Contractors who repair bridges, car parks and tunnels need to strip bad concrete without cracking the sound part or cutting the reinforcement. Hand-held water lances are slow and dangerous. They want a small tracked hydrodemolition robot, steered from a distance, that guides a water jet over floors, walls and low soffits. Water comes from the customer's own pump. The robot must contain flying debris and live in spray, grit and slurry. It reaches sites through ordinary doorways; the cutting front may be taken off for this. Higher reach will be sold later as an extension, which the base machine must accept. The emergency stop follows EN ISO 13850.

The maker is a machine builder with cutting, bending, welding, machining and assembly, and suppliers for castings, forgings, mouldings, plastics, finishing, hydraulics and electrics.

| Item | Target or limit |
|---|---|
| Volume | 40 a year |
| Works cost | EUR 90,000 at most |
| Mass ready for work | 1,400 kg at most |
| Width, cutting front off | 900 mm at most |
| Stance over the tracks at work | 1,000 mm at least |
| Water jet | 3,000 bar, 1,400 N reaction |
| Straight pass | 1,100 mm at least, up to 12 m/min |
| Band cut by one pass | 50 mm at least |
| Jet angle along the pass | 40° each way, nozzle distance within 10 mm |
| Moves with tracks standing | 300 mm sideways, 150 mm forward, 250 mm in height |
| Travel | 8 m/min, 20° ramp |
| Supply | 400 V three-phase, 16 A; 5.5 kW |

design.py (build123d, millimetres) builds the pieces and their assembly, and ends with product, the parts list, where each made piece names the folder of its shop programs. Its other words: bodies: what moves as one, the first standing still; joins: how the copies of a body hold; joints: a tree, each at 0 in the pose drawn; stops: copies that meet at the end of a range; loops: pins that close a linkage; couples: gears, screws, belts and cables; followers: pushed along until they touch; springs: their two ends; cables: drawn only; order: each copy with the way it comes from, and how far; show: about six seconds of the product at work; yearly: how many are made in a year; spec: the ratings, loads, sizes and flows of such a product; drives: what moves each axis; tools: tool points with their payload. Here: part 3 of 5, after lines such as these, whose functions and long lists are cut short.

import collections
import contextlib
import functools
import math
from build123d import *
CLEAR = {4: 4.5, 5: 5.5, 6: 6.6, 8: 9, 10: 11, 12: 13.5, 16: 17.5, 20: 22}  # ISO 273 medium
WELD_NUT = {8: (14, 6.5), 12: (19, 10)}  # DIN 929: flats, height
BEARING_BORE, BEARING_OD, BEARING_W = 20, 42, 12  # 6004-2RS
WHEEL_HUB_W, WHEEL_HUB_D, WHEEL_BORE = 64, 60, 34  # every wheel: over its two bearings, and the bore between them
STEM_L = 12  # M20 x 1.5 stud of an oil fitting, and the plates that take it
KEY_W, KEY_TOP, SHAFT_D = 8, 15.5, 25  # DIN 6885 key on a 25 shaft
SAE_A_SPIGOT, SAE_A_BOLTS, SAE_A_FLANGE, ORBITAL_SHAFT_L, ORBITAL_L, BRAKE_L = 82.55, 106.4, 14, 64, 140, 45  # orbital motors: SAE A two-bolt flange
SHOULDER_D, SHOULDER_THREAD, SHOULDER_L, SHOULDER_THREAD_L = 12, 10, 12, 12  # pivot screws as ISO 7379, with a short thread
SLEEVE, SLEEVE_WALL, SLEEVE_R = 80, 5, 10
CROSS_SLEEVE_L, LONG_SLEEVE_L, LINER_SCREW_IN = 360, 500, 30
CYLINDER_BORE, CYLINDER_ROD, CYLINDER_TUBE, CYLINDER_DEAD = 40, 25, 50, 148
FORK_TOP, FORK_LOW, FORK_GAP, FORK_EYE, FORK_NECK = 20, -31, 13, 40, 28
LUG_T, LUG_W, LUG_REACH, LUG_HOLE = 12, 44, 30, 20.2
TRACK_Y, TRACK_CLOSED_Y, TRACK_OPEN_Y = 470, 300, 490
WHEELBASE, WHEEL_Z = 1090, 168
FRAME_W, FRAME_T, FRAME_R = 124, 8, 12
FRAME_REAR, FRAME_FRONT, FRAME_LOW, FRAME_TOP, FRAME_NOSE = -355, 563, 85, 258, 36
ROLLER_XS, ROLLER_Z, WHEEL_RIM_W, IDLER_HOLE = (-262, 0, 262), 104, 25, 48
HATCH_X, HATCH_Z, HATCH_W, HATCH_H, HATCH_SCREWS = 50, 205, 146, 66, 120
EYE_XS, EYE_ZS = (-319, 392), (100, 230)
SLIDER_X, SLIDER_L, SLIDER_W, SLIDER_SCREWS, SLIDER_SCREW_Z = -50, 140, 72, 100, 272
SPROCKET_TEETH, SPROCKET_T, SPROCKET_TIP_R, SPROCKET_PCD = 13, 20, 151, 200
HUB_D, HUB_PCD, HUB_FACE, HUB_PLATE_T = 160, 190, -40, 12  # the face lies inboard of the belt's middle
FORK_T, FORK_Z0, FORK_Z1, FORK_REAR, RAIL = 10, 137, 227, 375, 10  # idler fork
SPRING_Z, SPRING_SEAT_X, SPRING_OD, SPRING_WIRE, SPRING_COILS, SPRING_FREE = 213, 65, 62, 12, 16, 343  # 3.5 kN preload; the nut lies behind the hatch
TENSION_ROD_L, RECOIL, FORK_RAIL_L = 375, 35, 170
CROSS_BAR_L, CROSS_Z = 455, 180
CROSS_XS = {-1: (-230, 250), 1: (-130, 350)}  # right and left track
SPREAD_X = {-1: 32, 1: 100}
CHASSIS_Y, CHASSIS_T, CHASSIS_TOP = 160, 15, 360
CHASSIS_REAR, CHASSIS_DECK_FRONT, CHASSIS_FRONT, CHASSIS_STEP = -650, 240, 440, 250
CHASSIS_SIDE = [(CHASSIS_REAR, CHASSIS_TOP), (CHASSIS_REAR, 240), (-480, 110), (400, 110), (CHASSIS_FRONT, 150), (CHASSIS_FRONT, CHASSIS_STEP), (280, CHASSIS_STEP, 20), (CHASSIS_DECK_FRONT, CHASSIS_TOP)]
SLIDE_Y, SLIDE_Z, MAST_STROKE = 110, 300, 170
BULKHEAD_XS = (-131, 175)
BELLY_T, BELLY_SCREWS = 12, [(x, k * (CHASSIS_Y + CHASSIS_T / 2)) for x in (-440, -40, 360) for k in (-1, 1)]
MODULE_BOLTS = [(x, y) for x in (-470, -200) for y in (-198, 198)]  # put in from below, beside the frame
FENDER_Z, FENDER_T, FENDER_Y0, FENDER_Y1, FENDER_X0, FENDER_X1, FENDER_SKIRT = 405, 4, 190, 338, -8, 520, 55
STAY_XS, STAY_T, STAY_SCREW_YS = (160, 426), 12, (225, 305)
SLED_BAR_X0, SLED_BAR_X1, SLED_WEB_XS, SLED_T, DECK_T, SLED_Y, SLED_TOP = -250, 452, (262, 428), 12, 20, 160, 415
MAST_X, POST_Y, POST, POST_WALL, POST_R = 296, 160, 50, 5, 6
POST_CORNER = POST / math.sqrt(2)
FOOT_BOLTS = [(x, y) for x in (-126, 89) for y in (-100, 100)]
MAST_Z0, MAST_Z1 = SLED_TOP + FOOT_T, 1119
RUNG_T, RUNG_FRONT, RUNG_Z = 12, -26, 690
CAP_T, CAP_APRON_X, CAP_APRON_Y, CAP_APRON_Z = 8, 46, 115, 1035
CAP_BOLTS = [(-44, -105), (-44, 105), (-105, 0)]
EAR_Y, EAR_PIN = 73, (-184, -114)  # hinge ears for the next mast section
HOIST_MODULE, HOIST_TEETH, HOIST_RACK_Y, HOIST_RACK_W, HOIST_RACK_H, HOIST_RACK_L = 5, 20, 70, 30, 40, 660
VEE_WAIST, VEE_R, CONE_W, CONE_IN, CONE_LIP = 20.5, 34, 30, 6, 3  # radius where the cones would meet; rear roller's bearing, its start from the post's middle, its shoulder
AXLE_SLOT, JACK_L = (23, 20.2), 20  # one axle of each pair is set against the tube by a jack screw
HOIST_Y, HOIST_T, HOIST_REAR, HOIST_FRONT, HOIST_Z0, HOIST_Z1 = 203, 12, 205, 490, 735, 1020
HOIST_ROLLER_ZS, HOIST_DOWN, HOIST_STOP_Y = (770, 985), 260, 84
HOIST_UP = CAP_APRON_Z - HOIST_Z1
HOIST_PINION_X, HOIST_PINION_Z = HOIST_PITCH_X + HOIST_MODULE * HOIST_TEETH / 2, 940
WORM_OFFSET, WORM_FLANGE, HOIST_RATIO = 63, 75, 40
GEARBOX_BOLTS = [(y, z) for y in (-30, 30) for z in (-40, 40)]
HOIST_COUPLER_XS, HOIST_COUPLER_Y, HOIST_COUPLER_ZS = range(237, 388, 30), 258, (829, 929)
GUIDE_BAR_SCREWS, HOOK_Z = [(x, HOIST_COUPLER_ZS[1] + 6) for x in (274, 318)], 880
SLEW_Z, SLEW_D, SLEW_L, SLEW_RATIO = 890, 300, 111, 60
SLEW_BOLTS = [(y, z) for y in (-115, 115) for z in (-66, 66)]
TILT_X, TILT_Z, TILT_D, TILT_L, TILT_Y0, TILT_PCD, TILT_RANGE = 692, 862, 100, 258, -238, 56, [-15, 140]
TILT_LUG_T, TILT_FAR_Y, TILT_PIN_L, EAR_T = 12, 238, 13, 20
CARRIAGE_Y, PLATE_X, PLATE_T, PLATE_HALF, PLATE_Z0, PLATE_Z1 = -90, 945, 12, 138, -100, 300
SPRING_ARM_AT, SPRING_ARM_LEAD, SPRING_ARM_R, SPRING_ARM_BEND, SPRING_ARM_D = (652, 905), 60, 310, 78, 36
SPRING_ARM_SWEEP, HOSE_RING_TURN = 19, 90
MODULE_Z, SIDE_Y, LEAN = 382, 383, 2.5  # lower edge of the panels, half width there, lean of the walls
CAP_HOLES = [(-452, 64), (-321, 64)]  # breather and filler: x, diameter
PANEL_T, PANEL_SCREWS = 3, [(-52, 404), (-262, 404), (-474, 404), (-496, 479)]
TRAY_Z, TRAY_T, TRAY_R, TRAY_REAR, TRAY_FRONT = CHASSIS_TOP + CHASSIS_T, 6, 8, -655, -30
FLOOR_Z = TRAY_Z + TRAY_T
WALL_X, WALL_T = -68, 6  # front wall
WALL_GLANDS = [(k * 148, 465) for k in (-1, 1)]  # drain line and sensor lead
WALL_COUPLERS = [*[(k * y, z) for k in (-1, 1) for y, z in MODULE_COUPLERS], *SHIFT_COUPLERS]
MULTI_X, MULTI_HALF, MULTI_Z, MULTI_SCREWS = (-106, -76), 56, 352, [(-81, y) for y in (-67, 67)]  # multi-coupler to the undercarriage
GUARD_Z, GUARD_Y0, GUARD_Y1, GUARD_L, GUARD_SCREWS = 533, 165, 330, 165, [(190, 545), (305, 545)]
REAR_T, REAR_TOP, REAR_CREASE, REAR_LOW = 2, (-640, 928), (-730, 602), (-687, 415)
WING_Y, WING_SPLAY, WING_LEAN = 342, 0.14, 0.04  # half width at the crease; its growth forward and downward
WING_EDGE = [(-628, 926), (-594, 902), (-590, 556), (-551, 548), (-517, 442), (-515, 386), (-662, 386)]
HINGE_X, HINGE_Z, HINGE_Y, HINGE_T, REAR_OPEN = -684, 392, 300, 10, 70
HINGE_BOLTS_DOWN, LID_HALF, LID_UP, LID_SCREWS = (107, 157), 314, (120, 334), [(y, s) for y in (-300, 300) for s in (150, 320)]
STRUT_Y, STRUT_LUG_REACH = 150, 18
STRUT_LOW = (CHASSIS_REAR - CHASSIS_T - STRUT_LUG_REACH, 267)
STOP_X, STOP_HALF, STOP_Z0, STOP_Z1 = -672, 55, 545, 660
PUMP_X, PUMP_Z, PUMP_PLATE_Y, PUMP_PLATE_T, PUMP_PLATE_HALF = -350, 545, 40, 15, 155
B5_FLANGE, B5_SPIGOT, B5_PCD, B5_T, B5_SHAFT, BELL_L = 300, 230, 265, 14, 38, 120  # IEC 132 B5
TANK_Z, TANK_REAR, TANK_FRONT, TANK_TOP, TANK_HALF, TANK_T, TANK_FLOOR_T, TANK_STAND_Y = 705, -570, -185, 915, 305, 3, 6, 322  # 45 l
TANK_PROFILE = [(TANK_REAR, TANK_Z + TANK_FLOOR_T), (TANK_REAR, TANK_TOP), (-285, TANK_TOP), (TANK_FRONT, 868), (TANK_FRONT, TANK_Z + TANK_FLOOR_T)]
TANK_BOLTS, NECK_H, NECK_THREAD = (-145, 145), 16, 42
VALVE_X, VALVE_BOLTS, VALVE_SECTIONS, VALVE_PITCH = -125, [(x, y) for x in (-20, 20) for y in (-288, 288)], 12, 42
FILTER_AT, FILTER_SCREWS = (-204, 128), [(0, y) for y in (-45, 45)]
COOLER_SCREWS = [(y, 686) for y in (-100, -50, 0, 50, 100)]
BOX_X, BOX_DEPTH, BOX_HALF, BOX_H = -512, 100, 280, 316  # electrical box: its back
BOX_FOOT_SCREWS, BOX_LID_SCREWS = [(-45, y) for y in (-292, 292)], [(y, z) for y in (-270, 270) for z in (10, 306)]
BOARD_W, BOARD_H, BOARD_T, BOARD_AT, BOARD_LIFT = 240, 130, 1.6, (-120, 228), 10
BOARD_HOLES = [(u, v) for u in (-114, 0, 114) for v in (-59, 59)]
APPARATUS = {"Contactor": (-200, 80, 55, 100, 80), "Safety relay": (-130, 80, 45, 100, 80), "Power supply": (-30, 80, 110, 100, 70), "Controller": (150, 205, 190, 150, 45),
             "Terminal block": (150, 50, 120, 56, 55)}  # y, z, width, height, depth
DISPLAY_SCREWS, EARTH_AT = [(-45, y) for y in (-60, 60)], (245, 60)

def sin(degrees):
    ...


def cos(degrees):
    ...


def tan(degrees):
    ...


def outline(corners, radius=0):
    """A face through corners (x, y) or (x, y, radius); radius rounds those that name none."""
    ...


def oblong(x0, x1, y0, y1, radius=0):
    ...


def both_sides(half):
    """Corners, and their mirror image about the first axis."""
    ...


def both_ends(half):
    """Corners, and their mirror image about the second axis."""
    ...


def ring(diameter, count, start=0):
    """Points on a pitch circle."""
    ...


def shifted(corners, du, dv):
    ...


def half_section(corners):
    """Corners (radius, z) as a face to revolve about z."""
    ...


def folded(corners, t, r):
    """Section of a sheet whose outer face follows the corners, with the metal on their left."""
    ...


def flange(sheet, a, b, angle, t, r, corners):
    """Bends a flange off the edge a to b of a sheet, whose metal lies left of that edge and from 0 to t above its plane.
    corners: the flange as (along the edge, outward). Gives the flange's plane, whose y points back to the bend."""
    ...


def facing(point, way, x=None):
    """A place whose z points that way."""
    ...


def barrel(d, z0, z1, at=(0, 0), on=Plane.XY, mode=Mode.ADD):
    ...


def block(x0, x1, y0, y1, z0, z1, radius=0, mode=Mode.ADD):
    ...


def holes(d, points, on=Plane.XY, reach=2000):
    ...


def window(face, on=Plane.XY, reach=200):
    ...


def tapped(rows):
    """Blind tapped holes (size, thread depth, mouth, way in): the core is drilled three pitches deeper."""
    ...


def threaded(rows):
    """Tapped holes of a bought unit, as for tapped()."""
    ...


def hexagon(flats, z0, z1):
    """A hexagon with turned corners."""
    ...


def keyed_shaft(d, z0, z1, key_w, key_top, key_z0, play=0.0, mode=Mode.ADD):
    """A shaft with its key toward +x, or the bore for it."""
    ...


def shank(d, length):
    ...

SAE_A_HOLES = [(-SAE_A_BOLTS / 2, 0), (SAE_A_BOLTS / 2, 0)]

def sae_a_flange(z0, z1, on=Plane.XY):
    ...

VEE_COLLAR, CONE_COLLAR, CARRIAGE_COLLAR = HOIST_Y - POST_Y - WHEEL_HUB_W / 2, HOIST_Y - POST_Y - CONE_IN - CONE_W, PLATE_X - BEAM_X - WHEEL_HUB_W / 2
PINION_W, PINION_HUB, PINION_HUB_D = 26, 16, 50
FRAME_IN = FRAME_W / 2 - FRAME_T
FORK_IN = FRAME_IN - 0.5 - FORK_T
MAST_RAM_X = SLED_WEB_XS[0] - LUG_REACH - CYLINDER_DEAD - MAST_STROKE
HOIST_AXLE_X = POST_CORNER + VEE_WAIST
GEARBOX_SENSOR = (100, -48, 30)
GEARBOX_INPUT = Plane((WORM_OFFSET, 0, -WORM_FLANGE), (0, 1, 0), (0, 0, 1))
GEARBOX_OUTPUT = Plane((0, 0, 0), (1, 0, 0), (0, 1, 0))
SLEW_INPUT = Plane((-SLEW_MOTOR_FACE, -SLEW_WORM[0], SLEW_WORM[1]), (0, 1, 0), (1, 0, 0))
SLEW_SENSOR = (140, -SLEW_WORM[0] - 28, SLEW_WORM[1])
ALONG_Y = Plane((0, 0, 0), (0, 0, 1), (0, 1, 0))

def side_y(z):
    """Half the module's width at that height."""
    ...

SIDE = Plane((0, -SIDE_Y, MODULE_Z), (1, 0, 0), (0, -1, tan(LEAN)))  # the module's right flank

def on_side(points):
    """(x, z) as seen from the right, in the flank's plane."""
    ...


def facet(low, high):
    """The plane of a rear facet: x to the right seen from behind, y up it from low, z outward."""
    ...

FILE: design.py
UPPER_FACET, LOWER_FACET = facet(REAR_CREASE, REAR_TOP), facet(REAR_LOW, REAR_CREASE)
LOWER_FACET_L = math.dist(REAR_LOW, REAR_CREASE)


def wing_y(x, z):
    return WING_Y + (x - REAR_CREASE[0]) * WING_SPLAY - (z - REAR_CREASE[1]) * WING_LEAN


def wing_plane(hand):
    """A wing's outer face; x runs forward, y up."""
    out = Vector(-WING_SPLAY, hand, WING_LEAN).normalized()
    return Plane((REAR_CREASE[0], hand * WING_Y, REAR_CREASE[1]), Vector(1, hand * WING_SPLAY, 0).normalized(), out * -hand)


def make_rear_panel():
    with BuildPart() as part:
        extrude(Plane.XZ * folded([REAR_TOP, REAR_CREASE, REAR_LOW], REAR_T, REAR_T), 400, both=True)
        for k in (-1, 1):
            top = wing_y(*REAR_TOP)
            extrude(UPPER_FACET * outline([(k * WING_Y, 0), (k * 420, 0), (k * 420, 360), (k * top, 360)]), 6, both=True, mode=Mode.SUBTRACT)
            low = wing_y(*REAR_LOW)
            extrude(LOWER_FACET * outline([(k * low, -1), (k * 420, -1), (k * 420, LOWER_FACET_L + 4), (k * WING_Y, LOWER_FACET_L + 4), (k * WING_Y, LOWER_FACET_L - 4)]), 6, both=True, mode=Mode.SUBTRACT)
        window(oblong(30 - LID_HALF, LID_HALF - 30, LID_UP[0] + 25, LID_UP[1] - 22, 12), UPPER_FACET, 6)
        holes(8.7, LID_SCREWS, UPPER_FACET, 6)
        window(oblong(-STOP_HALF + 2, STOP_HALF - 2, -1, (STOP_Z1 - REAR_CREASE[1]) - 2), UPPER_FACET, 6)
        window(oblong(-STOP_HALF + 2, STOP_HALF - 2, LOWER_FACET_L - (REAR_CREASE[1] - STOP_Z0) + 2, LOWER_FACET_L + 1), LOWER_FACET, 6)
        window(outline(both_ends([(120, 85, 10), (262, -2)])), LOWER_FACET, 6)
        holes(CLEAR[6], [(k * (HINGE_Y + 1.5 * HINGE_T + 1), LOWER_FACET_L - s) for k in (-1, 1) for s in HINGE_BOLTS_DOWN], LOWER_FACET, 6)
    return part.part


def make_rear_wing():
    plane, inside = wing_plane(-1), REAR_T + 0.1
    seam = [(REAR_LOW[0] + inside, REAR_LOW[1]), (REAR_CREASE[0] + inside, REAR_CREASE[1], 4), (REAR_TOP[0] + inside - 0.55, REAR_TOP[1] - 2)]
    with BuildPart() as part:
        extrude(outline([(*tuple(plane.to_local_coords(Vector(x, -wing_y(x, z), z)))[:2], *r) for x, z, *r in [*seam, *WING_EDGE]]), REAR_T)
    return part.part


def make_display_lid():
    low = LID_UP[0] + 20
    with BuildPart() as part:
        extrude(outline(both_ends([(LID_HALF, low), (LID_HALF, LID_UP[1], 6)])), REAR_T)
        flange(Plane.XY, (-LID_HALF, low), (LID_HALF, low), 20, REAR_T, REAR_T, [(0, 0), (2 * LID_HALF, 0), (2 * LID_HALF, 22, 12), (0, 22, 12)])
        holes(CLEAR[6], LID_SCREWS)
    return part.part


def rear_inside_x(z):
    end = REAR_TOP if z > REAR_CREASE[1] else REAR_LOW
    return REAR_CREASE[0] + (end[0] - REAR_CREASE[0]) * (z - REAR_CREASE[1]) / (end[1] - REAR_CREASE[1]) + REAR_T + 0.2


def make_stop_pocket():
    """x across, y up from the crease, z toward the rear."""
    t, w, y0, y1 = 1.5, STOP_HALF - 3, STOP_Z0 - REAR_CREASE[1] + 3, STOP_Z1 - REAR_CREASE[1] - 3
    deep = lambda y: STOP_X + t - rear_inside_x(REAR_CREASE[1] + y) - 2 * t
    with BuildPart() as part:
        block(-w, w, y0, y1, 0, t)
        flange(Plane.XY, (w, y0 + 2), (w, y1 - 2), 90, t, t, [(0, 0), (y1 - y0 - 4, 0), (y1 - y0 - 4, deep(y1 - 2)), (-y0 - 2, deep(0), 4), (0, deep(y0 + 2))])
        flange(Plane.XY, (-w, y1 - 2), (-w, y0 + 2), 90, t, t, [(0, 0), (y1 - y0 - 4, 0), (y1 - y0 - 4, deep(y0 + 2)), (y1 - 2, deep(0), 4), (0, deep(y1 - 2))])
        for a, b, y in (((w - 2, y1), (2 - w, y1), y1 + 3), ((2 - w, y0), (w - 2, y0), y0 - 3)):
            flange(Plane.XY, a, b, 90, t, t, [(0, 0), (2 * w - 4, 0), (2 * w - 4, deep(y)), (0, deep(y))])
        holes(22.3, [(0, 0)])
    return part.part


def make_stop_body():
    with BuildPart() as part:
        revolve(half_section([(6.05, -8), (11, -8), (11, 0), (30, 0), (30, 1), (14.75, 1), (14.75, 11), (6.05, 11)]), Axis.Z)
        barrel(22, -13, -8)
    return part.part


def make_stop_contacts():
    with BuildPart() as part:
        barrel(30, -14, 0)
        block(-10, 10, -19, 19, -45, -14, 2)
        barrel(22, -12, 0, mode=Mode.SUBTRACT)
    return part.part


def make_stop_head():
    with BuildPart() as part:
        revolve(half_section([(0, -3), (6, -3), (6, 20), (20, 20), (20, 32, 4), (8, 39, 20), (0, 39)]), Axis.Z)
    return part.part


def hinge_bolt_spot(s):
    spot = LOWER_FACET.from_local_coords((0, LOWER_FACET_L - s, -REAR_T))
    return spot.X - HINGE_X, spot.Z - HINGE_Z


def make_cover_hinge():
    a, b = hinge_bolt_spot(HINGE_BOLTS_DOWN[0] - 16), hinge_bolt_spot(LOWER_FACET_L + 1)
    way = -LOWER_FACET.z_dir
    with BuildPart() as part:
        extrude(outline([a, b, (-18, 12, 8), (-18, -18, 17), (18, -18, 17), (30, 30, 20), (a[0] + 32, a[1] + 7, 6)]), HINGE_T)
        holes(SHOULDER_D, [(0, 0)])
        tapped([(6, 12, (*hinge_bolt_spot(s), HINGE_T / 2), (way.X, way.Z, 0)) for s in HINGE_BOLTS_DOWN])
    return part.part


def make_tray_hinge():
    x, z = TRAY_REAR - HINGE_X, FLOOR_Z - HINGE_Z
    with BuildPart() as part:
        extrude(outline([(x + 50, z), (x + 50, z + 8, 3), (10, 15, 20), (-15, 15, 12), (-15, -15, 12), (x - 1, -15), (x - 1, z)]), HINGE_T)
        holes(10, [(0, 0)])
    return part.part


def make_strut_lug():
    with BuildPart() as part:
        extrude(outline(both_sides([(STRUT_LUG_REACH, 16), (-12, 12, 10)])), HINGE_T)
        holes(10, [(0, 0)])
    return part.part


STRUT_TOP = tuple(LOWER_FACET.from_local_coords((0, 100, STRUT_LUG_REACH)))[::2]
STRUT_L = math.dist(STRUT_TOP, STRUT_LOW)


def strut_stroke():
    x, z = STRUT_TOP[0] - HINGE_X, STRUT_TOP[1] - HINGE_Z
    return STRUT_L - math.dist((HINGE_X + x * cos(REAR_OPEN) - z * sin(REAR_OPEN), HINGE_Z + x * sin(REAR_OPEN) + z * cos(REAR_OPEN)), STRUT_LOW)


def make_strut_tube():
    with BuildPart() as part:
        barrel(20, -5.5, 5.5)
        block(0, 22, -5, 5, -5, 5)
        barrel(20, 20, 150, on=Plane.YZ)
        barrel(15, 132 - strut_stroke(), 140, on=Plane.YZ, mode=Mode.SUBTRACT)
        barrel(8.1, 130, 150, on=Plane.YZ, mode=Mode.SUBTRACT)
        holes(SHOULDER_D + 0.05, [(0, 0)])
    return part.part


def make_strut_rod():
    with BuildPart() as part:
        barrel(20, -5.5, 5.5, at=(STRUT_L, 0))
        barrel(8, 132, STRUT_L - 8, on=Plane.YZ)
        barrel(14.9, 132, 140, on=Plane.YZ)
        holes(SHOULDER_D + 0.05, [(STRUT_L, 0)])
    return part.part


def make_left_coupler_guard():
    t, x0 = 2, WALL_X + WALL_T + 4
    with BuildPart() as part:
        extrude(outline([(x0, GUARD_Y0), (x0 + GUARD_L, GUARD_Y0, 8), (x0 + GUARD_L, GUARD_Y1), (x0, GUARD_Y1)]), t)
        side = GUARD_L - 6
        flange(Plane.XY, (x0 + GUARD_L, GUARD_Y1), (x0 + 6, GUARD_Y1), -90, t, t, [(0, 0), (side, 0), (side, 122, 3), (side - 52, 122, 6), (0, 14, 4)])
        wide = GUARD_Y1 - GUARD_Y0 - 6
        flange(Plane.XY, (x0, GUARD_Y1 - 6), (x0, GUARD_Y0), 90, t, t, [(0, 0), (wide, 0), (wide, 17, 3), (0, 17, 3)])
        holes(CLEAR[6], [(y, z - GUARD_Z) for y, z in GUARD_SCREWS], Plane.YZ.offset(x0), 10)
    return part.part


def make_right_coupler_guard():
    with BuildPart() as part:
        add(make_left_coupler_guard())
        mirror(about=Plane.XZ, mode=Mode.REPLACE)
    return part.part


# ================================================================ power module: frame and works

def make_tray():
    outer = TRAY_R + TRAY_T
    w = side_y(TRAY_Z + outer) - (PANEL_T + outer) / cos(LEAN)
    x0, x1 = -512, TRAY_FRONT - 12
    with BuildPart() as part:
        extrude(outline(both_sides([(TRAY_FRONT, w - 12), (x1, w), (x0, w), (x0 - 10, w - 30), (TRAY_REAR, HINGE_Y + HINGE_T)])), TRAY_T)
        length, rim, tab = x1 - x0, 36, 108
        profile = [(0, 0), (length, 0), (length, rim, 4), (60, rim, 10), (40, tab, 6), (0, tab, 6)]
        flange(Plane.XY, (x0, -w), (x1, -w), 90 + LEAN, TRAY_T, TRAY_R, profile)
        flange(Plane.XY, (x1, w), (x0, w), 90 + LEAN, TRAY_T, TRAY_R, [(length - u, v, *r) for u, v, *r in profile])
        for hand in (-1, 1):
            for spot in PANEL_SCREWS:
                barrel(6, -20, 0, on=Plane(Pos(0, 0, -TRAY_Z) * on_flank(hand, spot, 0)), mode=Mode.SUBTRACT)
        holes(CLEAR[12], MODULE_BOLTS)
        holes(6, [*shifted(VALVE_BOLTS, VALVE_X, 0), *shifted(BOX_FOOT_SCREWS, BOX_X, 0)])
        holes(5, [*shifted(FILTER_SCREWS, *FILTER_AT), *MULTI_SCREWS])
        window(oblong(MULTI_X[0] - 2, MULTI_X[1] + 2, -MULTI_HALF - 2, MULTI_HALF + 2, 12), reach=10)
    return part.part


def on_flank(hand, spot, out):
    """A place on the right or left flank, z outward."""
    at = SIDE.from_local_coords((*on_side([spot])[0], out))
    return facing((at.X, -hand * at.Y, at.Z), (0, hand, tan(LEAN)))


def make_front_wall():
    w = side_y(560) - PANEL_T - 10
    with BuildPart() as part:
        extrude(outline(both_ends([(w - 10, FLOOR_Z), (w, FLOOR_Z + 20), (w, 562, 6), (170, 562, 10), (140, 712, 10)])), WALL_T)
        holes(20.5, WALL_COUPLERS)
        holes(6, [(k * y, z) for k in (-1, 1) for y, z in GUARD_SCREWS])
        holes(CLEAR[8], COOLER_SCREWS)
        holes(20, WALL_GLANDS)
    return part.part


def make_pump_plate():
    with BuildPart() as part:
        extrude(outline(both_ends([(PUMP_PLATE_HALF, FLOOR_Z - PUMP_Z), (PUMP_PLATE_HALF, TANK_Z - PUMP_Z - 6, 40)])), PUMP_PLATE_T)
        holes(B5_SPIGOT + 0.3, [(0, 0)])
        window(oblong(-28, 28, 0, PUMP_PLATE_HALF + 10))  # the motor's shaft drops in
        holes(CLEAR[12], ring(B5_PCD, 4, 45))
    return part.part


def make_tank_stand():
    top = TANK_Z - PUMP_Z
    with BuildPart() as part:
        extrude(outline(both_ends([(134, -140, 100), (134, top), (PUMP_PLATE_HALF + 3, top), (PUMP_PLATE_HALF + 3, FLOOR_Z - PUMP_Z)])), 15)
        tapped([(8, 18, (x, top, 7.5), (0, -1, 0)) for x in TANK_BOLTS])
    return part.part


def make_tank_shell():
    with BuildPart() as part:
        extrude(Plane.XZ * folded(TANK_PROFILE[::-1], TANK_T, TANK_T), TANK_HALF - TANK_T, both=True)
        holes(NECK_THREAD + 4, [(x, 0) for x, _ in CAP_HOLES])
    return part.part


def make_tank_end():
    with BuildPart() as part:
        extrude(outline([(x, z, 2 * TANK_T * (0 < k < 4)) for k, (x, z) in enumerate(TANK_PROFILE)]), TANK_T)
    return part.part


SUCTION_AT, RETURN_AT, DRAIN_AT, UNION_L = (PUMP_X, 256), (-215, -40), (-230, 200), 26

def make_tank_floor():
    with BuildPart() as part:
        block(TANK_REAR - 6, TANK_FRONT + 6, -TANK_STAND_Y - 20, TANK_STAND_Y + 20, 0, TANK_FLOOR_T, 8)
        holes(CLEAR[8], [(PUMP_X + x, k * (TANK_STAND_Y + 7.5)) for x in TANK_BOLTS for k in (-1, 1)])
        holes(NECK_THREAD + 2, [SUCTION_AT, RETURN_AT, DRAIN_AT])
    return part.part


def make_tank_union(bore):
    with BuildPart() as part:
        hexagon(50, 0, 10)
        barrel(NECK_THREAD, -14, 0)
        barrel(bore + 4, 0, UNION_L)
        holes(bore, [(0, 0)])
    return part.part


def make_drain_plug():
    with BuildPart() as part:
        barrel(50, 0, 5)
        barrel(NECK_THREAD, -14, 0)
        hexagon(30, 5, 17)
    return part.part


MAGNET_YS, MAGNET_UP, MAGNET_H = (-200, 200), 325, 7


def magnet_spot(along, under=REAR_T + MAGNET_H):
    return tuple(UPPER_FACET.from_local_coords((0, MAGNET_UP + along, -under)))[::2]


def make_magnet_bracket():
    way = -UPPER_FACET.z_dir
    with BuildPart() as part:
        extrude(outline([magnet_spot(-11), (TANK_REAR, TANK_TOP - 60), (TANK_REAR, TANK_TOP - 10), magnet_spot(11, 40), magnet_spot(11)]), 10)
        tapped([(5, 12, (*magnet_spot(0), 5), (way.X, way.Z, 0))])
    return part.part


def make_pot_magnet():
    with BuildPart() as part:
        barrel(20, 0, MAGNET_H)
        shank(5, 8)
    return part.part


def make_pressure_filter():
    with BuildPart() as part:
        block(-32, 32, -54, 54, 0, 7, 6)
        block(-32, 32, -34, 34, 0, 60, 5)
        revolve(half_section([(0, 60), (30, 60), (30, 180, 10), (0, 180)]), Axis.Z)
        hexagon(24, 180, 194)
        holes(CLEAR[5], FILTER_SCREWS)
    return part.part


def make_multi_coupler():  # its upper half lies on the ports under the valve bank
    with BuildPart() as part:
        block(*MULTI_X, -MULTI_HALF, MULTI_HALF, MULTI_Z - FLOOR_Z, 0, 10)
        block(-91, -71, -MULTI_HALF - 20, MULTI_HALF + 20, 0, 7, 4)
        holes(CLEAR[5], MULTI_SCREWS)
    return part.part


def make_tank_neck():
    with BuildPart() as part:
        revolve(half_section([(NECK_THREAD / 2, 0), (30, 0), (30, NECK_H - 1), (29, NECK_H), (NECK_THREAD / 2, NECK_H)]), Axis.Z)
    return part.part


def make_breather():
    with BuildPart() as part:
        revolve(half_section([(15, -14), (NECK_THREAD / 2, -14), (NECK_THREAD / 2, 0), (28, 0), (28, 50), (47, 50), (47, 55), (44, 55), (44, 68), (48, 68), (48, 76, 2), (0, 76), (0, 66), (15, 66)]), Axis.Z)
        with Locations(*[Rot(0, 0, 15 * k) * Pos(44, 0, 61.5) for k in range(24)]):
            Box(5, 5, 13)
    return part.part


def make_filler_filter():
    with BuildPart() as part:
        revolve(half_section([(0, -170), (19, -170), (19, -14), (NECK_THREAD / 2, -14), (NECK_THREAD / 2, 0), (28, 0), (28, 34), (41, 34), (41, 44, 2), (24, 48), (0, 48)]), Axis.Z)
        holes(22, ring(94, 8))
    return part.part


def make_pump_motor_case():
    """IEC 132S B5: flange on z = 0, terminal box toward +x."""
    with BuildPart() as part:
        revolve(half_section([(0, 4), (B5_SPIGOT / 2, 4), (B5_SPIGOT / 2, 0), (B5_FLANGE / 2, 0), (B5_FLANGE / 2, -B5_T), (110, -B5_T), (110, -290), (129, -290), (129, -385, 25), (0, -385)]), Axis.Z)
        with Locations(*[Rot(0, 0, 15 * k) * Pos(118, 0, -170) for k in range(3, 22)]):
            Box(22, 4, 230)
        block(100, 188, -60, 60, -190, -70, 6)
        barrel(B5_SHAFT + 0.1, -350, 4, mode=Mode.SUBTRACT)
        barrel(130.1, -260.1, -79.9, mode=Mode.SUBTRACT)
        holes(15, ring(B5_PCD, 4, 45), reach=B5_T + 1)
    return part.part


def make_pump_motor_rotor():
    with BuildPart() as part:
        keyed_shaft(B5_SHAFT - 0.02, -348, 80, 9.98, 22, 10)
        barrel(130, -260, -80)
    return part.part


PUMP_FACE = PUMP_PLATE_T + BELL_L  # from the motor's flange
BELL_THREADS = [(12, 18, (*p, PUMP_FACE), (0, 0, -1)) for p in SAE_A_HOLES]


def make_bell_housing():
    z = PUMP_PLATE_T
    with BuildPart() as part:
        revolve(half_section([(100, z), (B5_FLANGE / 2, z), (B5_FLANGE / 2, z + B5_T), (110, z + B5_T), (72, PUMP_FACE), (SAE_A_SPIGOT / 2 + 0.03, PUMP_FACE), (SAE_A_SPIGOT / 2 + 0.03, PUMP_FACE - 18), (68, PUMP_FACE - 18)]), Axis.Z)
        holes(CLEAR[12], ring(B5_PCD, 4, 45))
        threaded(BELL_THREADS)
    return part.part


def make_coupling():
    with BuildPart() as part:
        barrel(78, 30, 122)
        keyed_shaft(B5_SHAFT, 0, 80, 10, 22.3, 0, mode=Mode.SUBTRACT)
        keyed_shaft(SHAFT_D, 84, 130, KEY_W, KEY_TOP + 0.3, 84, mode=Mode.SUBTRACT)
    return part.part


def make_pump_case():
    """Shaft along +z from the flange."""
    with BuildPart() as part:
        sae_a_flange(-SAE_A_FLANGE, 0)
        barrel(SAE_A_SPIGOT - 0.05, -40, 6)
        block(-42, 42, -66, 66, -136, -36, 24)
        block(-28, 28, 60, 104, -120, -60, 5)
        barrel(SHAFT_D + 0.1, -120, 6, mode=Mode.SUBTRACT)
        barrel(66.1, -110.1, -49.9, mode=Mode.SUBTRACT)
        holes(CLEAR[12], SAE_A_HOLES, reach=20)
    return part.part


def make_pump_rotor():
    with BuildPart() as part:
        keyed_shaft(SHAFT_D - 0.02, -118, 51, KEY_W - 0.02, KEY_TOP, 14)
        barrel(66, -110, -50)
    return part.part


VALVE_YS = [VALVE_PITCH * (k - (VALVE_SECTIONS - 1) / 2) for k in range(VALVE_SECTIONS)]


def make_valve_bank():
    with BuildPart() as part:
        block(-32, 32, -300, 300, 0, 14, 4)
        block(-30, 26, -274, 274, 14, 130)
        for y in VALVE_YS:
            block(-32, 28, y - 19, y + 19, 14, 140)
            barrel(36, 140, 215, at=(0, y))
            block(-12, 12, y - 12, y + 12, 215, 235)
        holes(CLEAR[6], VALVE_BOLTS)
    return part.part


COOLER_THREADS = [(8, 14, (0, y, z - COOLER_SCREWS[0][1]), (-1, 0, 0)) for y, z in COOLER_SCREWS]
FAN_AT = (-56, 40)


def make_oil_cooler():
    """Its mounting rail lies on x = 0; the air crosses it along y."""
    with BuildPart() as part:
        block(-16, 0, -115, 115, -15, 15)
        block(-108, -4, -70, 60, -50, 135, 3)
        for z in range(-34, 125, 12):
            block(-98, -18, -70, -64, z, z + 6, mode=Mode.SUBTRACT)
        barrel(84, 20, 60, at=FAN_AT[::-1], on=ALONG_Y, mode=Mode.SUBTRACT)
        barrel(12, 20, 52, at=FAN_AT[::-1], on=ALONG_Y)
        barrel(18, 46, 52, at=FAN_AT[::-1], on=ALONG_Y)
        threaded(COOLER_THREADS)
    return part.part


def make_cooler_fan():
    with BuildPart() as part:
        barrel(34, 20.1, 45.9)
        with Locations(*[Rot(0, 0, 72 * k) * Pos(27, 0, 33) * Rot(35, 0, 0) for k in range(5)]):
            Box(24, 22, 2)
        holes(12.1, [(0, 0)])
    return part.part


def apparatus_screws(name):
    y, z, w, h, _ = APPARATUS[name]
    return [(y, z + k * (h / 2 + 7)) for k in (-1, 1)]


GLANDS = [(-86, y) for y in (-200, -160, 130, 170, 210, -240)]  # in the box's top: motor, display, mains, sensors, valves, stop button
BOX_THREADS = [*[(4, 7, (-8, *p), (1, 0, 0)) for name in APPARATUS for p in apparatus_screws(name)],
               *[(3, 7, (-8, BOARD_AT[0] - u, BOARD_AT[1] + v), (1, 0, 0)) for u, v in BOARD_HOLES],
               *[(6, 14, (-BOX_DEPTH, *p), (1, 0, 0)) for p in BOX_LID_SCREWS], *[(6, 8, (*p, BOX_H), (0, 0, -1)) for p in DISPLAY_SCREWS],
               *[(20, 8, (*p, BOX_H), (0, 0, -1)) for p in GLANDS], (6, 7, (-8, *EARTH_AT), (1, 0, 0))]


def make_electrical_box():
    """Its back lies on x = 0, its floor on z = 0."""
    with BuildPart() as part:
        block(-BOX_DEPTH, 0, -BOX_HALF, BOX_HALF, 0, BOX_H)
        extrude(Plane.YZ.offset(-8) * outline(both_ends([(BOX_HALF - 20, 4), (BOX_HALF - 20, 20), (BOX_HALF - 4, 20), (BOX_HALF - 4, BOX_H - 20), (BOX_HALF - 20, BOX_H - 20), (BOX_HALF - 20, BOX_H - 8)])), -BOX_DEPTH, mode=Mode.SUBTRACT)
        for x, y in BOX_FOOT_SCREWS:
            block(x - 20, x + 20, y - 12, y + 12, 0, 6)
        holes(CLEAR[6], BOX_FOOT_SCREWS)
        threaded(BOX_THREADS)
    return part.part


def make_box_lid():
    with BuildPart() as part:
        block(-BOX_HALF, BOX_HALF, 0, BOX_H, 0, 3, 3)
        holes(CLEAR[6], BOX_LID_SCREWS)
    return part.part


def make_apparatus(name):
    _, _, w, h, depth = APPARATUS[name]
    with BuildPart() as part:
        block(-w / 2, w / 2, -h / 2 - 13, h / 2 + 13, 0, 4, 3)
        block(-w / 2, w / 2, -h / 2, h / 2, 0, depth - 16, 3)
        block(-w / 2, w / 2, 18 - h / 2, h / 2 - 18, 0, depth, 3)
        holes(CLEAR[4], [(0, k * (h / 2 + 7)) for k in (-1, 1)])
    return part.part


def make_gland():
    with BuildPart() as part:
        hexagon(24, 0, 6)
        revolve(half_section([(0, -8), (10, -8), (10, 6), (11.5, 6), (11.5, 22, 4), (0, 22)]), Axis.Z)
        holes(13, [(0, 0)])
    return part.part


def make_earth_stud():
    with BuildPart() as part:
        hexagon(10, 0, 5)
        barrel(6, -6, 18)
        barrel(12, 5, 8)
        block(-3, 3, 0, 20, 6, 8)
        hexagon(10, 8, 13)
    return part.part


def make_standoff():
    with BuildPart() as part:
        hexagon(5.5, 0, BOARD_LIFT)
        barrel(3, -6, 0)
        barrel(3, BOARD_LIFT - 6, BOARD_LIFT, mode=Mode.SUBTRACT)
    return part.part


def make_valve_driver_board():
    with BuildPart() as part:
        block(-BOARD_W / 2, BOARD_W / 2, -BOARD_H / 2, BOARD_H / 2, 0, BOARD_T)
        holes(3.2, BOARD_HOLES)
    return part.part


def make_display():
    """Its foot lies on the box's top; the screen looks to the rear."""
    with BuildPart() as part:
        block(-112, -34, -72, 72, 0, 4, 4)
        block(-112, -98, -60, 60, 0, 60)
        extrude(Plane.YZ.offset(-122) * oblong(-116, 116, 48, 200, 14), 40)
        extrude(Plane.YZ.offset(-122) * oblong(-72, 72, 78, 172), 2, mode=Mode.SUBTRACT)
        for y, z in [(y, z) for y in (-96, 96) for z in range(86, 171, 21)][1:]:
            barrel(13, -124, -122, at=(y, z), on=Plane.YZ)
        barrel(26, -134, -122, at=(-96, 76), on=Plane.YZ)
        holes(CLEAR[6], DISPLAY_SCREWS)
    return part.part


def make_pump_stop_socket():
    with BuildPart() as part:
        hexagon(24, 0, 6)
        barrel(20, -STEM_L, 0)
        barrel(26, 6, 34)
        barrel(20, 16, 34, mode=Mode.SUBTRACT)
        for at in ring(10, 4):
            barrel(2, 14, 30, at=at)
    return part.part


def make_mains_inlet():
    """CEE 16 A five-pole wall inlet."""
    with BuildPart() as part:
        block(-44, 44, -30, 30, 0, 6, 6)
        block(-26, 26, -28, 28, 0, 40, 8)
        barrel(50, 40, 62)
        barrel(44, 44, 62, mode=Mode.SUBTRACT)
        for at in ring(26, 5, -90):
            barrel(5, 44, 60, at=at)
        holes(CLEAR[6], [(-34, 0), (34, 0)])
    return part.part


# ================================================================ fitting

PLACES, BODIES, JOINS, STEPS = collections.defaultdict(list), collections.defaultdict(list), [], [[]]
UP, DOWN, FORWARD, BACK = (0, 0, 1), (0, 0, -1), (1, 0, 0), (-1, 0, 0)
FLIP = Rot(180, 0, 0)
HANDS = {-1: "right", 1: "left"}


def point(place, *local):
    return [round(v, 4) for v in (place * Pos(*local)).position]


def pointing(place, way=UP):
    return [round(v, 6) for v in (place * Pos(*way)).position - place.position]


def lengthwise(y, t, hand=1, x=0, z=0):
    """A plate drawn in x and z that lies from y to y + t on that hand."""
    return Pos(x, max(hand * y, hand * (y + t)), z) * Rot(90, 0, 0)


def crosswise(x, y=0, z=0):
    """A plate drawn in y and z that lies forward of x."""
    return Pos(x, y, z) * Plane.YZ.location


def handed(place, t, hand):
    """A flat piece drawn for the left, turned over for the right."""
    return place if hand > 0 else place * Pos(0, 0, t) * FLIP


def step(copies, way=UP, travel=0, path=None):
    way_in = {"path": [list(move) for move in path]} if path else {"from": list(way), "travel": travel}
    STEPS[-1].append({"put": copies, **(way_in if STEPS[-1] else {})})
    return copies[0] if len(copies) == 1 else copies


@contextlib.contextmanager
def aside(name, way=UP, travel=40):
    """What is built on the bench and then fitted as one."""
    STEPS.append([])
    yield
    steps = STEPS.pop()
    STEPS[-1] += [{"group": name, "steps": steps}, {"put": ["@" + name], **({"from": list(way), "travel": travel} if STEPS[-1] else {})}]


class Link:
    """The copies that move as one."""

    def __init__(self, name):
        self.name = name

    def copy(self, piece, place):
        PLACES[piece].append(place)
        BODIES[self.name].append(f"{piece}-{len(PLACES[piece])}")
        return BODIES[self.name][-1]

    def put(self, piece, place, way=None, travel=40, to=(), by="weld", path=None):
        copy = step([self.copy(piece, place)], way or pointing(place), travel, path)
        JOINS.extend([copy, other, by] for other in to)
        return copy

    def row(self, piece, place, spots=((0, 0),), travel=30):
        return step([self.copy(piece, place * Pos(*p)) for p in spots], pointing(place), travel)

    def screws(self, kind, d, length, place, spots=((0, 0),)):
        # Screws in tapped holes are set with thread locker, which is not listed
        return self.row(f"{kind} M{d}x{length}", place, spots, length + 2)

    def unit(self, piece, place, other, moving, shift=Pos(), way=None, travel=80, path=None):
        """The fixed and the moving part of a bought unit."""
        return step([self.copy(piece, place), other.copy(moving, place * shift)], way or pointing(place), travel, path)

    def wheel(self, piece, place, width, axle, to=(), sleeve=False):
        """A wheel with its two bearings, whose inner rings belong to the axle's link."""
        wheel = self.put(piece, place, travel=width, to=to)
        for turn in (Rot(), FLIP):
            _, outer = axle.unit("Bearing inner ring", place * turn * Pos(0, 0, width / 2 - BEARING_W), self, "Bearing outer ring", travel=14)
            JOINS.append([outer, wheel, "press"])
            if sleeve and turn is not FLIP:
                axle.put("Distance sleeve", place * Pos(0, 0, BEARING_W - width / 2), pointing(place, DOWN), width)
        return wheel


JOINTS, STOPS, COUPLES, DRIVES, LOOPS, SPRINGS = [], [], [], [], [], []


def joint(name, kind, on, moves, place, axis=UP, **more):
    JOINTS.append({"name": name, "type": kind, "on": on.name, "moves": moves.name, "at": point(place, 0, 0, 0), "axis": pointing(place, axis), **more})


def drive(name, by, rated, peak, speed, **more):
    DRIVES.append({"joint": name, "by": by, "rated": rated, "peak": peak, "speed": speed, **more})


def stops(name, between, *ends):
    STOPS.extend({"joint": name, "at": end, "between": between} for end in ends)


def rack_phase(offset, module, teeth):
    """Degrees that turn a pinion's tooth into the nearest gap, at this offset from the rack's start."""
    pitch = math.pi * module
    return ((round(offset / pitch - 0.5) + 0.5) * pitch - offset) / pitch * 360 / teeth


def line_sleeve(link, sleeve, liner, place, length):
    """Two keeper screws in welded nuts reach into the liner's wall."""
    wall, spots = place * facing((0, -SLEEVE / 2, 0), (0, -1, 0), FORWARD), [(0, LINER_SCREW_IN), (0, length - LINER_SCREW_IN)]
    for p in spots:
        link.put("Weld nut M8", wall * Pos(*p), travel=50, to=[sleeve])
    link.put(liner, place, travel=length + 5)
    link.row("Bolt M8x16", wall * Pos(0, 0, WELD_NUT[8][1]), spots, 50)


def fit_cylinder(name, fixed, moving, place, stroke, out, way, travel):
    """place: the barrel's eye, x toward the rod's."""
    pair = fixed.unit(f"{name} cylinder barrel", place, moving, f"{name} cylinder rod", Pos(out, 0, 0), way, travel)
    pin_fork(fixed, place, 0)
    return pair


def pin_fork(link, place, x):
    link.row("Cylinder pin", place * Pos(x, 0, FORK_TOP), travel=140)


def bolt_flange(link, place):
    link.screws("Cap screw", 12, 30, place * Pos(0, 0, -SAE_A_FLANGE) * FLIP, SAE_A_HOLES)


def fit_orbital_motor(link, worm, place):
    pair = link.unit("Orbital motor case", place, worm, "Orbital motor shaft", way=pointing(place, DOWN), travel=ORBITAL_SHAFT_L + 4)
    bolt_flange(link, place)
    return pair


def set_pinion(link, place, travel):
    link.put("Set screw M8x12", place * facing((0, 0.01 - SHAFT_D / 2 - 12, -PINION_W / 2 - PINION_HUB / 2), (0, -1, 0)), travel=travel)


def fit_guide_roller(name, link, place, axle, roller, collar, width):
    """place: on the plate, z toward the roller."""
    wheel, middle = Link(name), place * Pos(0, 0, collar + width / 2)
    with aside(name, pointing(place), 39.5):
        if roller == "Cone roller":
            copy = wheel.put(roller, middle * FLIP)
            _, outer = link.unit("Wheel bearing inner ring", place * Pos(0, 0, collar), wheel, "Wheel bearing outer ring", way=pointing(place, DOWN), travel=width + 2)
            JOINS.append([outer, copy, "press"])
        else:
            wheel.wheel(roller, middle * FLIP, width, link)
        link.put(axle, place, pointing(place, DOWN), width + 8)
        link.put("Circlip", place * Pos(0, 0, collar + width), travel=10)
    link.row("Lock nut M20", place * Pos(0, 0, -PLATE_T) * FLIP)  # drawn to 80 N m
    joint(name, "hinge", link, wheel, middle)


def jack_axle(link, centre, way):
    """The set screw that takes the play out of a pair of guide rollers, before the nut clamps the axle."""
    link.screws("Set screw", 6, JACK_L, facing(Vector(*centre) + Vector(*way) * (10 + JACK_L - 0.01), way))


frame, sled, hoist, rotor, holder, beam, carriage, slider, cradle, lance = map(Link, ("frame", "sled", "hoist", "rotation bracket", "holder", "beam", "carriage", "stand-off slider", "cradle", "lance"))
TRACKS = {k: Link(f"{hand} track") for k, hand in HANDS.items()}

# ---- centre frame
SPREAD_OUT = TRACK_Y - TRACK_CLOSED_Y
SPREAD_STROKE = TRACK_OPEN_Y - TRACK_CLOSED_Y
SPREAD_RAMS = {k: facing((SPREAD_X[k], -k * (CHASSIS_Y - LUG_REACH), CROSS_Z), DOWN, (0, k, 0)) for k in HANDS}
MAST_RAM = Pos(MAST_RAM_X, 0, SLIDE_Z)
BARREL_LUG = Rot(0, 0, 180) * Pos(0, 0, -LUG_T / 2)
CROSS_SLEEVES = [facing((x, -CROSS_SLEEVE_L / 2, CROSS_Z), (0, 1, 0), BACK) for k in HANDS for x in CROSS_XS[k]]
LONG_SLEEVES = [facing((CHASSIS_DECK_FRONT - LONG_SLEEVE_L, k * SLIDE_Y, SLIDE_Z), FORWARD, (0, -1, 0)) for k in HANDS]

sides = [frame.put("Right chassis side", lengthwise(CHASSIS_Y, CHASSIS_T, -1))]
bulkheads = [frame.put(f"{end} bulkhead", crosswise(x), (0, 1, 0), to=sides) for end, x in zip(("Rear", "Front"), BULKHEAD_XS)]
sides.append(frame.put("Left chassis side", lengthwise(CHASSIS_Y, CHASSIS_T), (0, 1, 0), to=bulkheads))
cross_sleeves = [frame.put("Cross sleeve", at, travel=CROSS_SLEEVE_L + 5, to=sides) for at in CROSS_SLEEVES]
long_sleeves = [frame.put("Long sleeve", at, travel=LONG_SLEEVE_L + 5, to=bulkheads) for at in LONG_SLEEVES]
frame.put("Cylinder lug", MAST_RAM * BARREL_LUG, FORWARD, to=bulkheads[:1])
for k in HANDS:
    frame.put("Cylinder lug", SPREAD_RAMS[k] * BARREL_LUG, (0, k, 0), to=[sides[k < 0]])
frame.put("Chassis top", Pos(0, 0, CHASSIS_TOP), to=sides + bulkheads)
chassis_rear = frame.put("Chassis rear", crosswise(CHASSIS_REAR - CHASSIS_T), BACK, to=sides)
frame.put("Chassis nose", crosswise(CHASSIS_FRONT), to=sides)
for k in HANDS:
    frame.put("Strut lug", lengthwise(STRUT_Y - HINGE_T, HINGE_T, k, *STRUT_LOW), BACK, to=[chassis_rear])
    for x in STAY_XS:
        frame.put("Fender stay", Pos(x + STAY_T * (k < 0), 0, 0) * Rot(0, 0, 90 - 90 * k) * crosswise(0), (0, k, 0), to=[sides[k > 0]])
for sleeve, at in zip(cross_sleeves, CROSS_SLEEVES):
    line_sleeve(frame, sleeve, "Cross liner", at, CROSS_SLEEVE_L)
for sleeve, at in zip(long_sleeves, LONG_SLEEVES):
    line_sleeve(frame, sleeve, "Long liner", at, LONG_SLEEVE_L)


# ---- track units
def fit_track(k):
    track, hand, out = TRACKS[k], HANDS[k], (0, k, 0)
    middle = Pos(0, k * TRACK_Y, 0)
    outward = lambda x, y, z, side=k: middle * facing((x, side * y, z), (0, side, 0), FORWARD)
    sprocket, fork, idler = Link(f"{hand} sprocket"), Link(f"{hand} idler fork"), Link(f"{hand} idler")
    hub, front = outward(-WHEELBASE / 2, 0, WHEEL_Z), outward(WHEELBASE / 2, 0, WHEEL_Z)
    ram = fit_cylinder("Spread", frame, track, SPREAD_RAMS[k], SPREAD_STROKE, SPREAD_OUT, out, 340)
    with aside(f"{hand} track unit", out, CROSS_BAR_L):
        body = [track.put("Right frame half", middle)]
        body.append(track.put("Left frame half", middle, (0, 1, 0), to=body))
        end = track.put("Track end plate", middle * crosswise(FRAME_REAR), BACK, to=body)
        track.put("Hub plate", middle * lengthwise(HUB_FACE - HUB_PLATE_T, HUB_PLATE_T, k, -WHEELBASE / 2, WHEEL_Z), BACK, to=[end])
        seat = track.put("Spring seat", middle * crosswise(SPRING_SEAT_X - 12), DOWN, 175, to=body)
        for side in HANDS:
            for z in (FORK_Z0 - RAIL / 2, FORK_Z1 + RAIL / 2 + 0.5):
                track.put("Fork rail", middle * crosswise(FORK_REAR - 20, side * (FRAME_IN - RAIL / 2), z), travel=210, to=[body[side > 0]])
            buffer = track.put("Fork rail", middle * crosswise(FORK_REAR - RECOIL - FORK_RAIL_L, side * (FRAME_IN - RAIL / 2), CROSS_Z), DOWN, 105, to=[body[side > 0]])
            track.put("Slider tab", middle * lengthwise(SLIDER_W / 2, 6, side, SLIDER_X, FRAME_TOP), UP, to=[body[side > 0]])
        for x in EYE_XS:
            for z in EYE_ZS:
                track.put("Lashing eye", middle * Pos(x, k * FRAME_W / 2, z - 4) * Rot(0, 0, 90 - 90 * k), out, to=[body[k > 0]])
        for x in CROSS_XS[k]:
            track.put("Cross bar", outward(x, FRAME_W / 2, CROSS_Z, -k), to=[body[k < 0]])
        track.put("Cylinder lug", SPREAD_RAMS[k] * Pos(CYLINDER_DEAD + SPREAD_STROKE + SPREAD_OUT, 0, -LUG_T / 2), (0, -k, 0), to=[body[k < 0]])
        track.put("Top slider", middle * Pos(SLIDER_X, 0, FRAME_TOP), travel=42)
        for side in HANDS:
            track.screws("Bolt", 8, 20, outward(SLIDER_X, SLIDER_W / 2 + 6, SLIDER_SCREW_Z, side), [(i * SLIDER_SCREWS / 2, 0) for i in (-1, 1)])
        with aside(fork.name, FORWARD, 560):
            bridge = fork.put("Fork bridge", middle * crosswise(FORK_REAR, 0, SPRING_Z))
            for side in HANDS:
                leg = fork.put("Fork leg", middle * lengthwise(FORK_IN, FORK_T, side, WHEELBASE / 2, WHEEL_Z), (0, side, 0), to=[bridge])
            fork.put("Tension rod", middle * crosswise(FORK_REAR + 20, 0, SPRING_Z), BACK, 22)
            spring = track.put("Recoil spring", middle * crosswise(SPRING_SEAT_X, 0, SPRING_Z), BACK, 365)
            with aside(f"{hand} idler wheel", FORWARD, 170):
                wheel = idler.put("Idler", front * Pos(0, 0, -WHEEL_RIM_W / 2))
                idler.wheel("Idler hub", front, WHEEL_HUB_W, fork, [wheel])
            for side in HANDS:
                fork.put("Idler spacer", outward(WHEELBASE / 2, WHEEL_HUB_W / 2, WHEEL_Z, side), FORWARD, 160)
            fork.put("Idler axle", front, travel=115)
        nut = fork.row("Lock nut M20", middle * facing((SPRING_SEAT_X - 12, 0, SPRING_Z), BACK), travel=40)
        for n, x in enumerate(ROLLER_XS, 1):
            roller, at = Link(f"{hand} bottom roller {n}"), outward(x, 0, ROLLER_Z)
            with aside(roller.name, DOWN, 100):
                roller.wheel("Bottom roller", at, WHEEL_HUB_W, track, sleeve=True)
            for side in HANDS:
                track.put("Roller spacer", outward(x, WHEEL_HUB_W / 2, ROLLER_Z, side), DOWN, 90)
            track.put("Roller axle", at, travel=150)
            joint(roller.name, "hinge", track, roller, at)
        for side in HANDS:
            track.row("Large washer M16", outward(0, FRAME_W / 2, ROLLER_Z, side), [(x, 0) for x in ROLLER_XS])
            track.row("Lock nut M16", outward(0, FRAME_W / 2 + 3, ROLLER_Z, side), [(x, 0) for x in ROLLER_XS])
        track.put("Hatch", outward(HATCH_X, FRAME_W / 2, HATCH_Z))
        track.screws("Button screw", 6, 10, outward(HATCH_X, FRAME_W / 2 + 3, HATCH_Z), [(i * HATCH_SCREWS / 2, 0) for i in (-1, 1)])
        motor = track.unit("Hub drive case", hub, sprocket, "Hub drive drum", travel=55)
        track.screws("Cap screw", 12, 25, hub * Pos(0, 0, HUB_FACE - HUB_PLATE_T) * FLIP, ring(HUB_PCD, 6, 30))
        teeth = sprocket.put("Sprocket", hub * Pos(0, 0, -SPROCKET_T / 2), travel=90)
        sprocket.screws("Cap screw", 10, 30, hub * Pos(0, 0, SPROCKET_T / 2), ring(SPROCKET_PCD, 8, 22.5))
    pin_fork(track, SPREAD_RAMS[k], CYLINDER_DEAD + SPREAD_STROKE + SPREAD_OUT)
    belt = track.copy("Rubber track", middle * Pos(0, 0, WHEEL_Z))
    STEPS[-1].append({"put": [belt], "in_place": "wound"})  # an endless belt, levered on with the idler drawn back by its nut
    joint(f"{hand} spread", "slide", frame, track, SPREAD_RAMS[k], FORWARD, range=[-SPREAD_OUT, SPREAD_STROKE - SPREAD_OUT])
    stops(f"{hand} spread", ram, -SPREAD_OUT, SPREAD_STROKE - SPREAD_OUT)
    drive(f"{hand} spread", ram, 8400, 12200, 30, brake=True)
    joint(f"{hand} drive", "hinge", track, sprocket, hub, (0, 0, k))
    joint(f"{hand} recoil", "slide", track, fork, middle * Pos(WHEELBASE / 2, 0, WHEEL_Z), BACK, range=[0, RECOIL])  # the nut sets the belt's tension
    stops(f"{hand} recoil", [nut, seat], 0)
    stops(f"{hand} recoil", [leg, buffer], RECOIL)
    SPRINGS.append({"copy": spring, "from": [track.name, point(middle, SPRING_SEAT_X, 0, SPRING_Z)], "to": [fork.name, point(middle, FORK_REAR, 0, SPRING_Z)]})
    joint(idler.name, "hinge", fork, idler, front, (0, 0, k))
    COUPLES.append({"follows": idler.name, "drive": f"{hand} drive", "between": [wheel, teeth], "belt": belt})
    drive(f"{hand} drive", motor, 500, 730, 65, brake=True)


for k in HANDS:
    fit_track(k)
frame.put("Belly plate", Pos(0, 0, CHASSIS_SIDE[2][1] - BELLY_T), DOWN)
frame.screws("Button screw", 8, 25, Pos(0, 0, CHASSIS_SIDE[2][1] - BELLY_T) * FLIP, BELLY_SCREWS)

# ---- sled and mast
MAST = Pos(MAST_X, 0, 0)
HOIST_RACK_Z = MAST_Z1 - HOIST_RACK_L
mast_ram = fit_cylinder("Mast", frame, sled, MAST_RAM, MAST_STROKE, 0, FORWARD, 350)
with aside("sled", FORWARD, 720):
    webs = [sled.put("Sled web", crosswise(SLED_WEB_XS[0]))]
    deck = sled.put("Sled deck", MAST * Pos(0, 0, SLED_TOP - DECK_T), to=webs)
    webs.append(sled.put("Sled web", crosswise(SLED_WEB_XS[1]), to=[deck]))
    for k in HANDS:
        sled.put("Sled bar", crosswise(SLED_BAR_X0, k * SLIDE_Y, SLIDE_Z), BACK, 200, to=webs)
    sled.put("Plated cylinder lug", MAST_RAM * Pos(CYLINDER_DEAD + MAST_STROKE, 0, -LUG_T / 2), BACK, to=webs[:1])
pin_fork(sled, MAST_RAM, CYLINDER_DEAD + MAST_STROKE)
joint("mast slide", "slide", frame, sled, MAST_RAM, FORWARD, range=[0, MAST_STROKE])
stops("mast slide", mast_ram, 0, MAST_STROKE)
drive("mast slide", mast_ram, 8400, 12200, 30, brake=True)
for k, hand in HANDS.items():
    frame.put(f"{hand.title()} fender", Pos(0, 0, FENDER_Z - FENDER_T))
    frame.screws("Button screw", 8, 16, Pos(0, 0, FENDER_Z), [(x + STAY_T / 2, k * y) for x in STAY_XS for y in STAY_SCREW_YS])
with aside("mast", UP, 40):
    foot = sled.put("Mast foot", MAST * Pos(0, 0, SLED_TOP))
    posts = [sled.put("Mast post", MAST * Pos(*p, MAST_Z0) * Rot(0, 0, 45), to=[foot]) for p in ((0, -POST_Y), (0, POST_Y), (-POST_Y, 0))]
    rungs = [sled.put("Mast rung", MAST * Pos(0, 0, z), travel=MAST_Z1 + 5 - z, to=posts) for z in (RUNG_Z, MAST_Z1 - RUNG_T)]
    hoist_rack = sled.put("Hoist rack", MAST * Pos(RUNG_FRONT, HOIST_RACK_Y, HOIST_RACK_Z), FORWARD, to=rungs)
    for k in HANDS:
        sled.put("Mast ear", lengthwise(EAR_Y, 10, k, MAST_X, MAST_Z1), BACK, 110, to=rungs[1:])
        sled.put("Hose hook", MAST * Pos(-POST_Y - POST_CORNER, 0, HOOK_Z) * Rot(0, 0, 90 * k), (0, k, 0), to=posts[2:])
sled.screws("Bolt", 16, 35, MAST * Pos(0, 0, MAST_Z0), FOOT_BOLTS)

# ---- hoist
GEARBOX = Pos(HOIST_PINION_X, 0, HOIST_PINION_Z)
SLEW = crosswise(HOIST_FRONT + HOIST_T, 0, SLEW_Z)
HOIST_MOTOR, SLEW_MOTOR = GEARBOX * GEARBOX_INPUT.location, SLEW * SLEW_INPUT.location
HOIST_SHAFT = GEARBOX * GEARBOX_OUTPUT.location * Rot(0, 0, 180 + rack_phase(HOIST_PINION_Z - HOIST_RACK_Z, HOIST_MODULE, HOIST_TEETH))
hoist_pinion, hoist_worm, slew_worm = Link("hoist pinion"), Link("hoist worm"), Link("slew worm")
with aside("hoist", UP, MAST_Z1 - MAST_Z0 - HOIST_DOWN + 5):
    hoist_front = hoist.put("Hoist front", crosswise(HOIST_FRONT, 0, SLEW_Z))
    hoist_sides = [hoist.put("Hoist side", lengthwise(HOIST_Y, HOIST_T, k, MAST_X), BACK, to=[hoist_front]) for k in HANDS]
    hoist_roof = hoist.put("Hoist roof", Pos(HOIST_FRONT, 0, HOIST_Z1 - HOIST_T), to=[hoist_front, *hoist_sides])
    hoist_stops = [hoist.put("Hoist stop", lengthwise(HOIST_STOP_Y, HOIST_T, k, HOIST_FRONT), BACK, to=[hoist_front]) for k in HANDS]
    for k in HANDS:
        hoist.put("Coupler bar", handed(Pos(HOIST_COUPLER_XS[0], k * (HOIST_Y + HOIST_T), HOIST_COUPLER_ZS[0]), STEM_L, k), (0, k, 0), to=[hoist_sides[k > 0]])
    with aside("hoist gearbox", BACK, 60):
        gearbox = step([hoist.copy("Gearbox case", GEARBOX), hoist_pinion.copy("Gearbox wheel", HOIST_SHAFT), hoist_worm.copy("Gearbox worm", HOIST_MOTOR)])
        hoist_motor = fit_orbital_motor(hoist, hoist_worm, HOIST_MOTOR)
        hoist.put("Sensor", GEARBOX * facing(GEARBOX_SENSOR, (0, -1, 0)), travel=14)
    hoist.screws("Bolt", 10, 30, crosswise(HOIST_FRONT + HOIST_T, 0, HOIST_PINION_Z), GEARBOX_BOLTS)
    with aside("slew drive", FORWARD, 40):
        slew = step([hoist.copy("Slew drive case", SLEW), rotor.copy("Slew drive ring", SLEW), slew_worm.copy("Slew drive worm", SLEW_MOTOR)])
        slew_motor = fit_orbital_motor(hoist, slew_worm, SLEW_MOTOR)
        hoist.put("Sensor", SLEW * facing(SLEW_SENSOR, FORWARD), travel=14)
    hoist.screws("Bolt", 16, 30, SLEW * Pos(0, 0, -HOIST_T) * FLIP, SLEW_BOLTS)
    for k, hand in HANDS.items():
        for level, z in zip(("lower", "upper"), HOIST_ROLLER_ZS):
            inside = lambda x: facing((MAST_X + x, k * HOIST_Y, z), (0, -k, 0))
            fit_guide_roller(f"{hand} {level} vee roller", hoist, inside(HOIST_AXLE_X), "Hoist axle", "Vee roller", VEE_COLLAR, WHEEL_HUB_W)
            fit_guide_roller(f"{hand} {level} cone roller", hoist, inside(-HOIST_AXLE_X), "Cone axle", "Cone roller", CONE_COLLAR, CONE_W)
            jack_axle(hoist, (MAST_X - HOIST_AXLE_X, k * (HOIST_Y + HOIST_T / 2), z), BACK)
        hoist.row("Coupler", Pos(0, k * HOIST_COUPLER_Y, HOIST_COUPLER_ZS[0] + STEM_L), [(x, 0) for x in HOIST_COUPLER_XS], 48)
        hoist.put("Hose guide bar", handed(Pos(HOIST_COUPLER_XS[0], k * (HOIST_Y + HOIST_T), HOIST_COUPLER_ZS[1]), 12, k), UP, 95)
        hoist.screws("Button screw", 6, 25, facing((0, k * HOIST_Y, 0), (0, -k, 0)), [(x, k * z) for x, z in GUIDE_BAR_SCREWS])
hoist_gear = hoist_pinion.put("Hoist pinion", HOIST_SHAFT * Pos(0, 0, HOIST_RACK_Y), path=[(0, 39, 0), (0, 0, -330), (300, 0, 0)])
set_pinion(hoist_pinion, HOIST_SHAFT * Pos(0, 0, HOIST_RACK_Y), 250)
mast_cap = sled.put("Mast cap", MAST * Pos(0, 0, MAST_Z1), travel=90)
sled.screws("Bolt", 12, 20, MAST * Pos(0, 0, MAST_Z1 + CAP_T), CAP_BOLTS)
joint("hoist", "slide", sled, hoist, Pos(MAST_X, 0, SLEW_Z), range=[-HOIST_DOWN, HOIST_UP])
stops("hoist", [hoist_stops[0], foot], -HOIST_DOWN)
stops("hoist", [hoist_roof, mast_cap], HOIST_UP)
joint("hoist pinion", "hinge", hoist, hoist_pinion, HOIST_SHAFT)
joint("hoist worm", "hinge", hoist, hoist_worm, HOIST_MOTOR)
COUPLES.append({"follows": "hoist pinion", "drive": "hoist", "ratio": -360 / (math.pi * HOIST_MODULE * HOIST_TEETH), "between": [hoist_gear, hoist_rack]})
COUPLES.append({"follows": "hoist worm", "drive": "hoist pinion", "ratio": HOIST_RATIO, "between": gearbox[:0:-1], "unit": True})
drive("hoist", hoist_motor, 5600, 7300, 50, brake=True)  # 280 N m, the gearbox's rating, on the pinion's radius of 50

# ---- rotation and tilt
TILT = Pos(TILT_X, TILT_Y0, TILT_Z)
SPRING_ARM = facing((SPRING_ARM_AT[0], TILT_Y0 - TILT_LUG_T, SPRING_ARM_AT[1]), (0, -1, 0), (sin(SPRING_ARM_SWEEP), 0, cos(SPRING_ARM_SWEEP)))
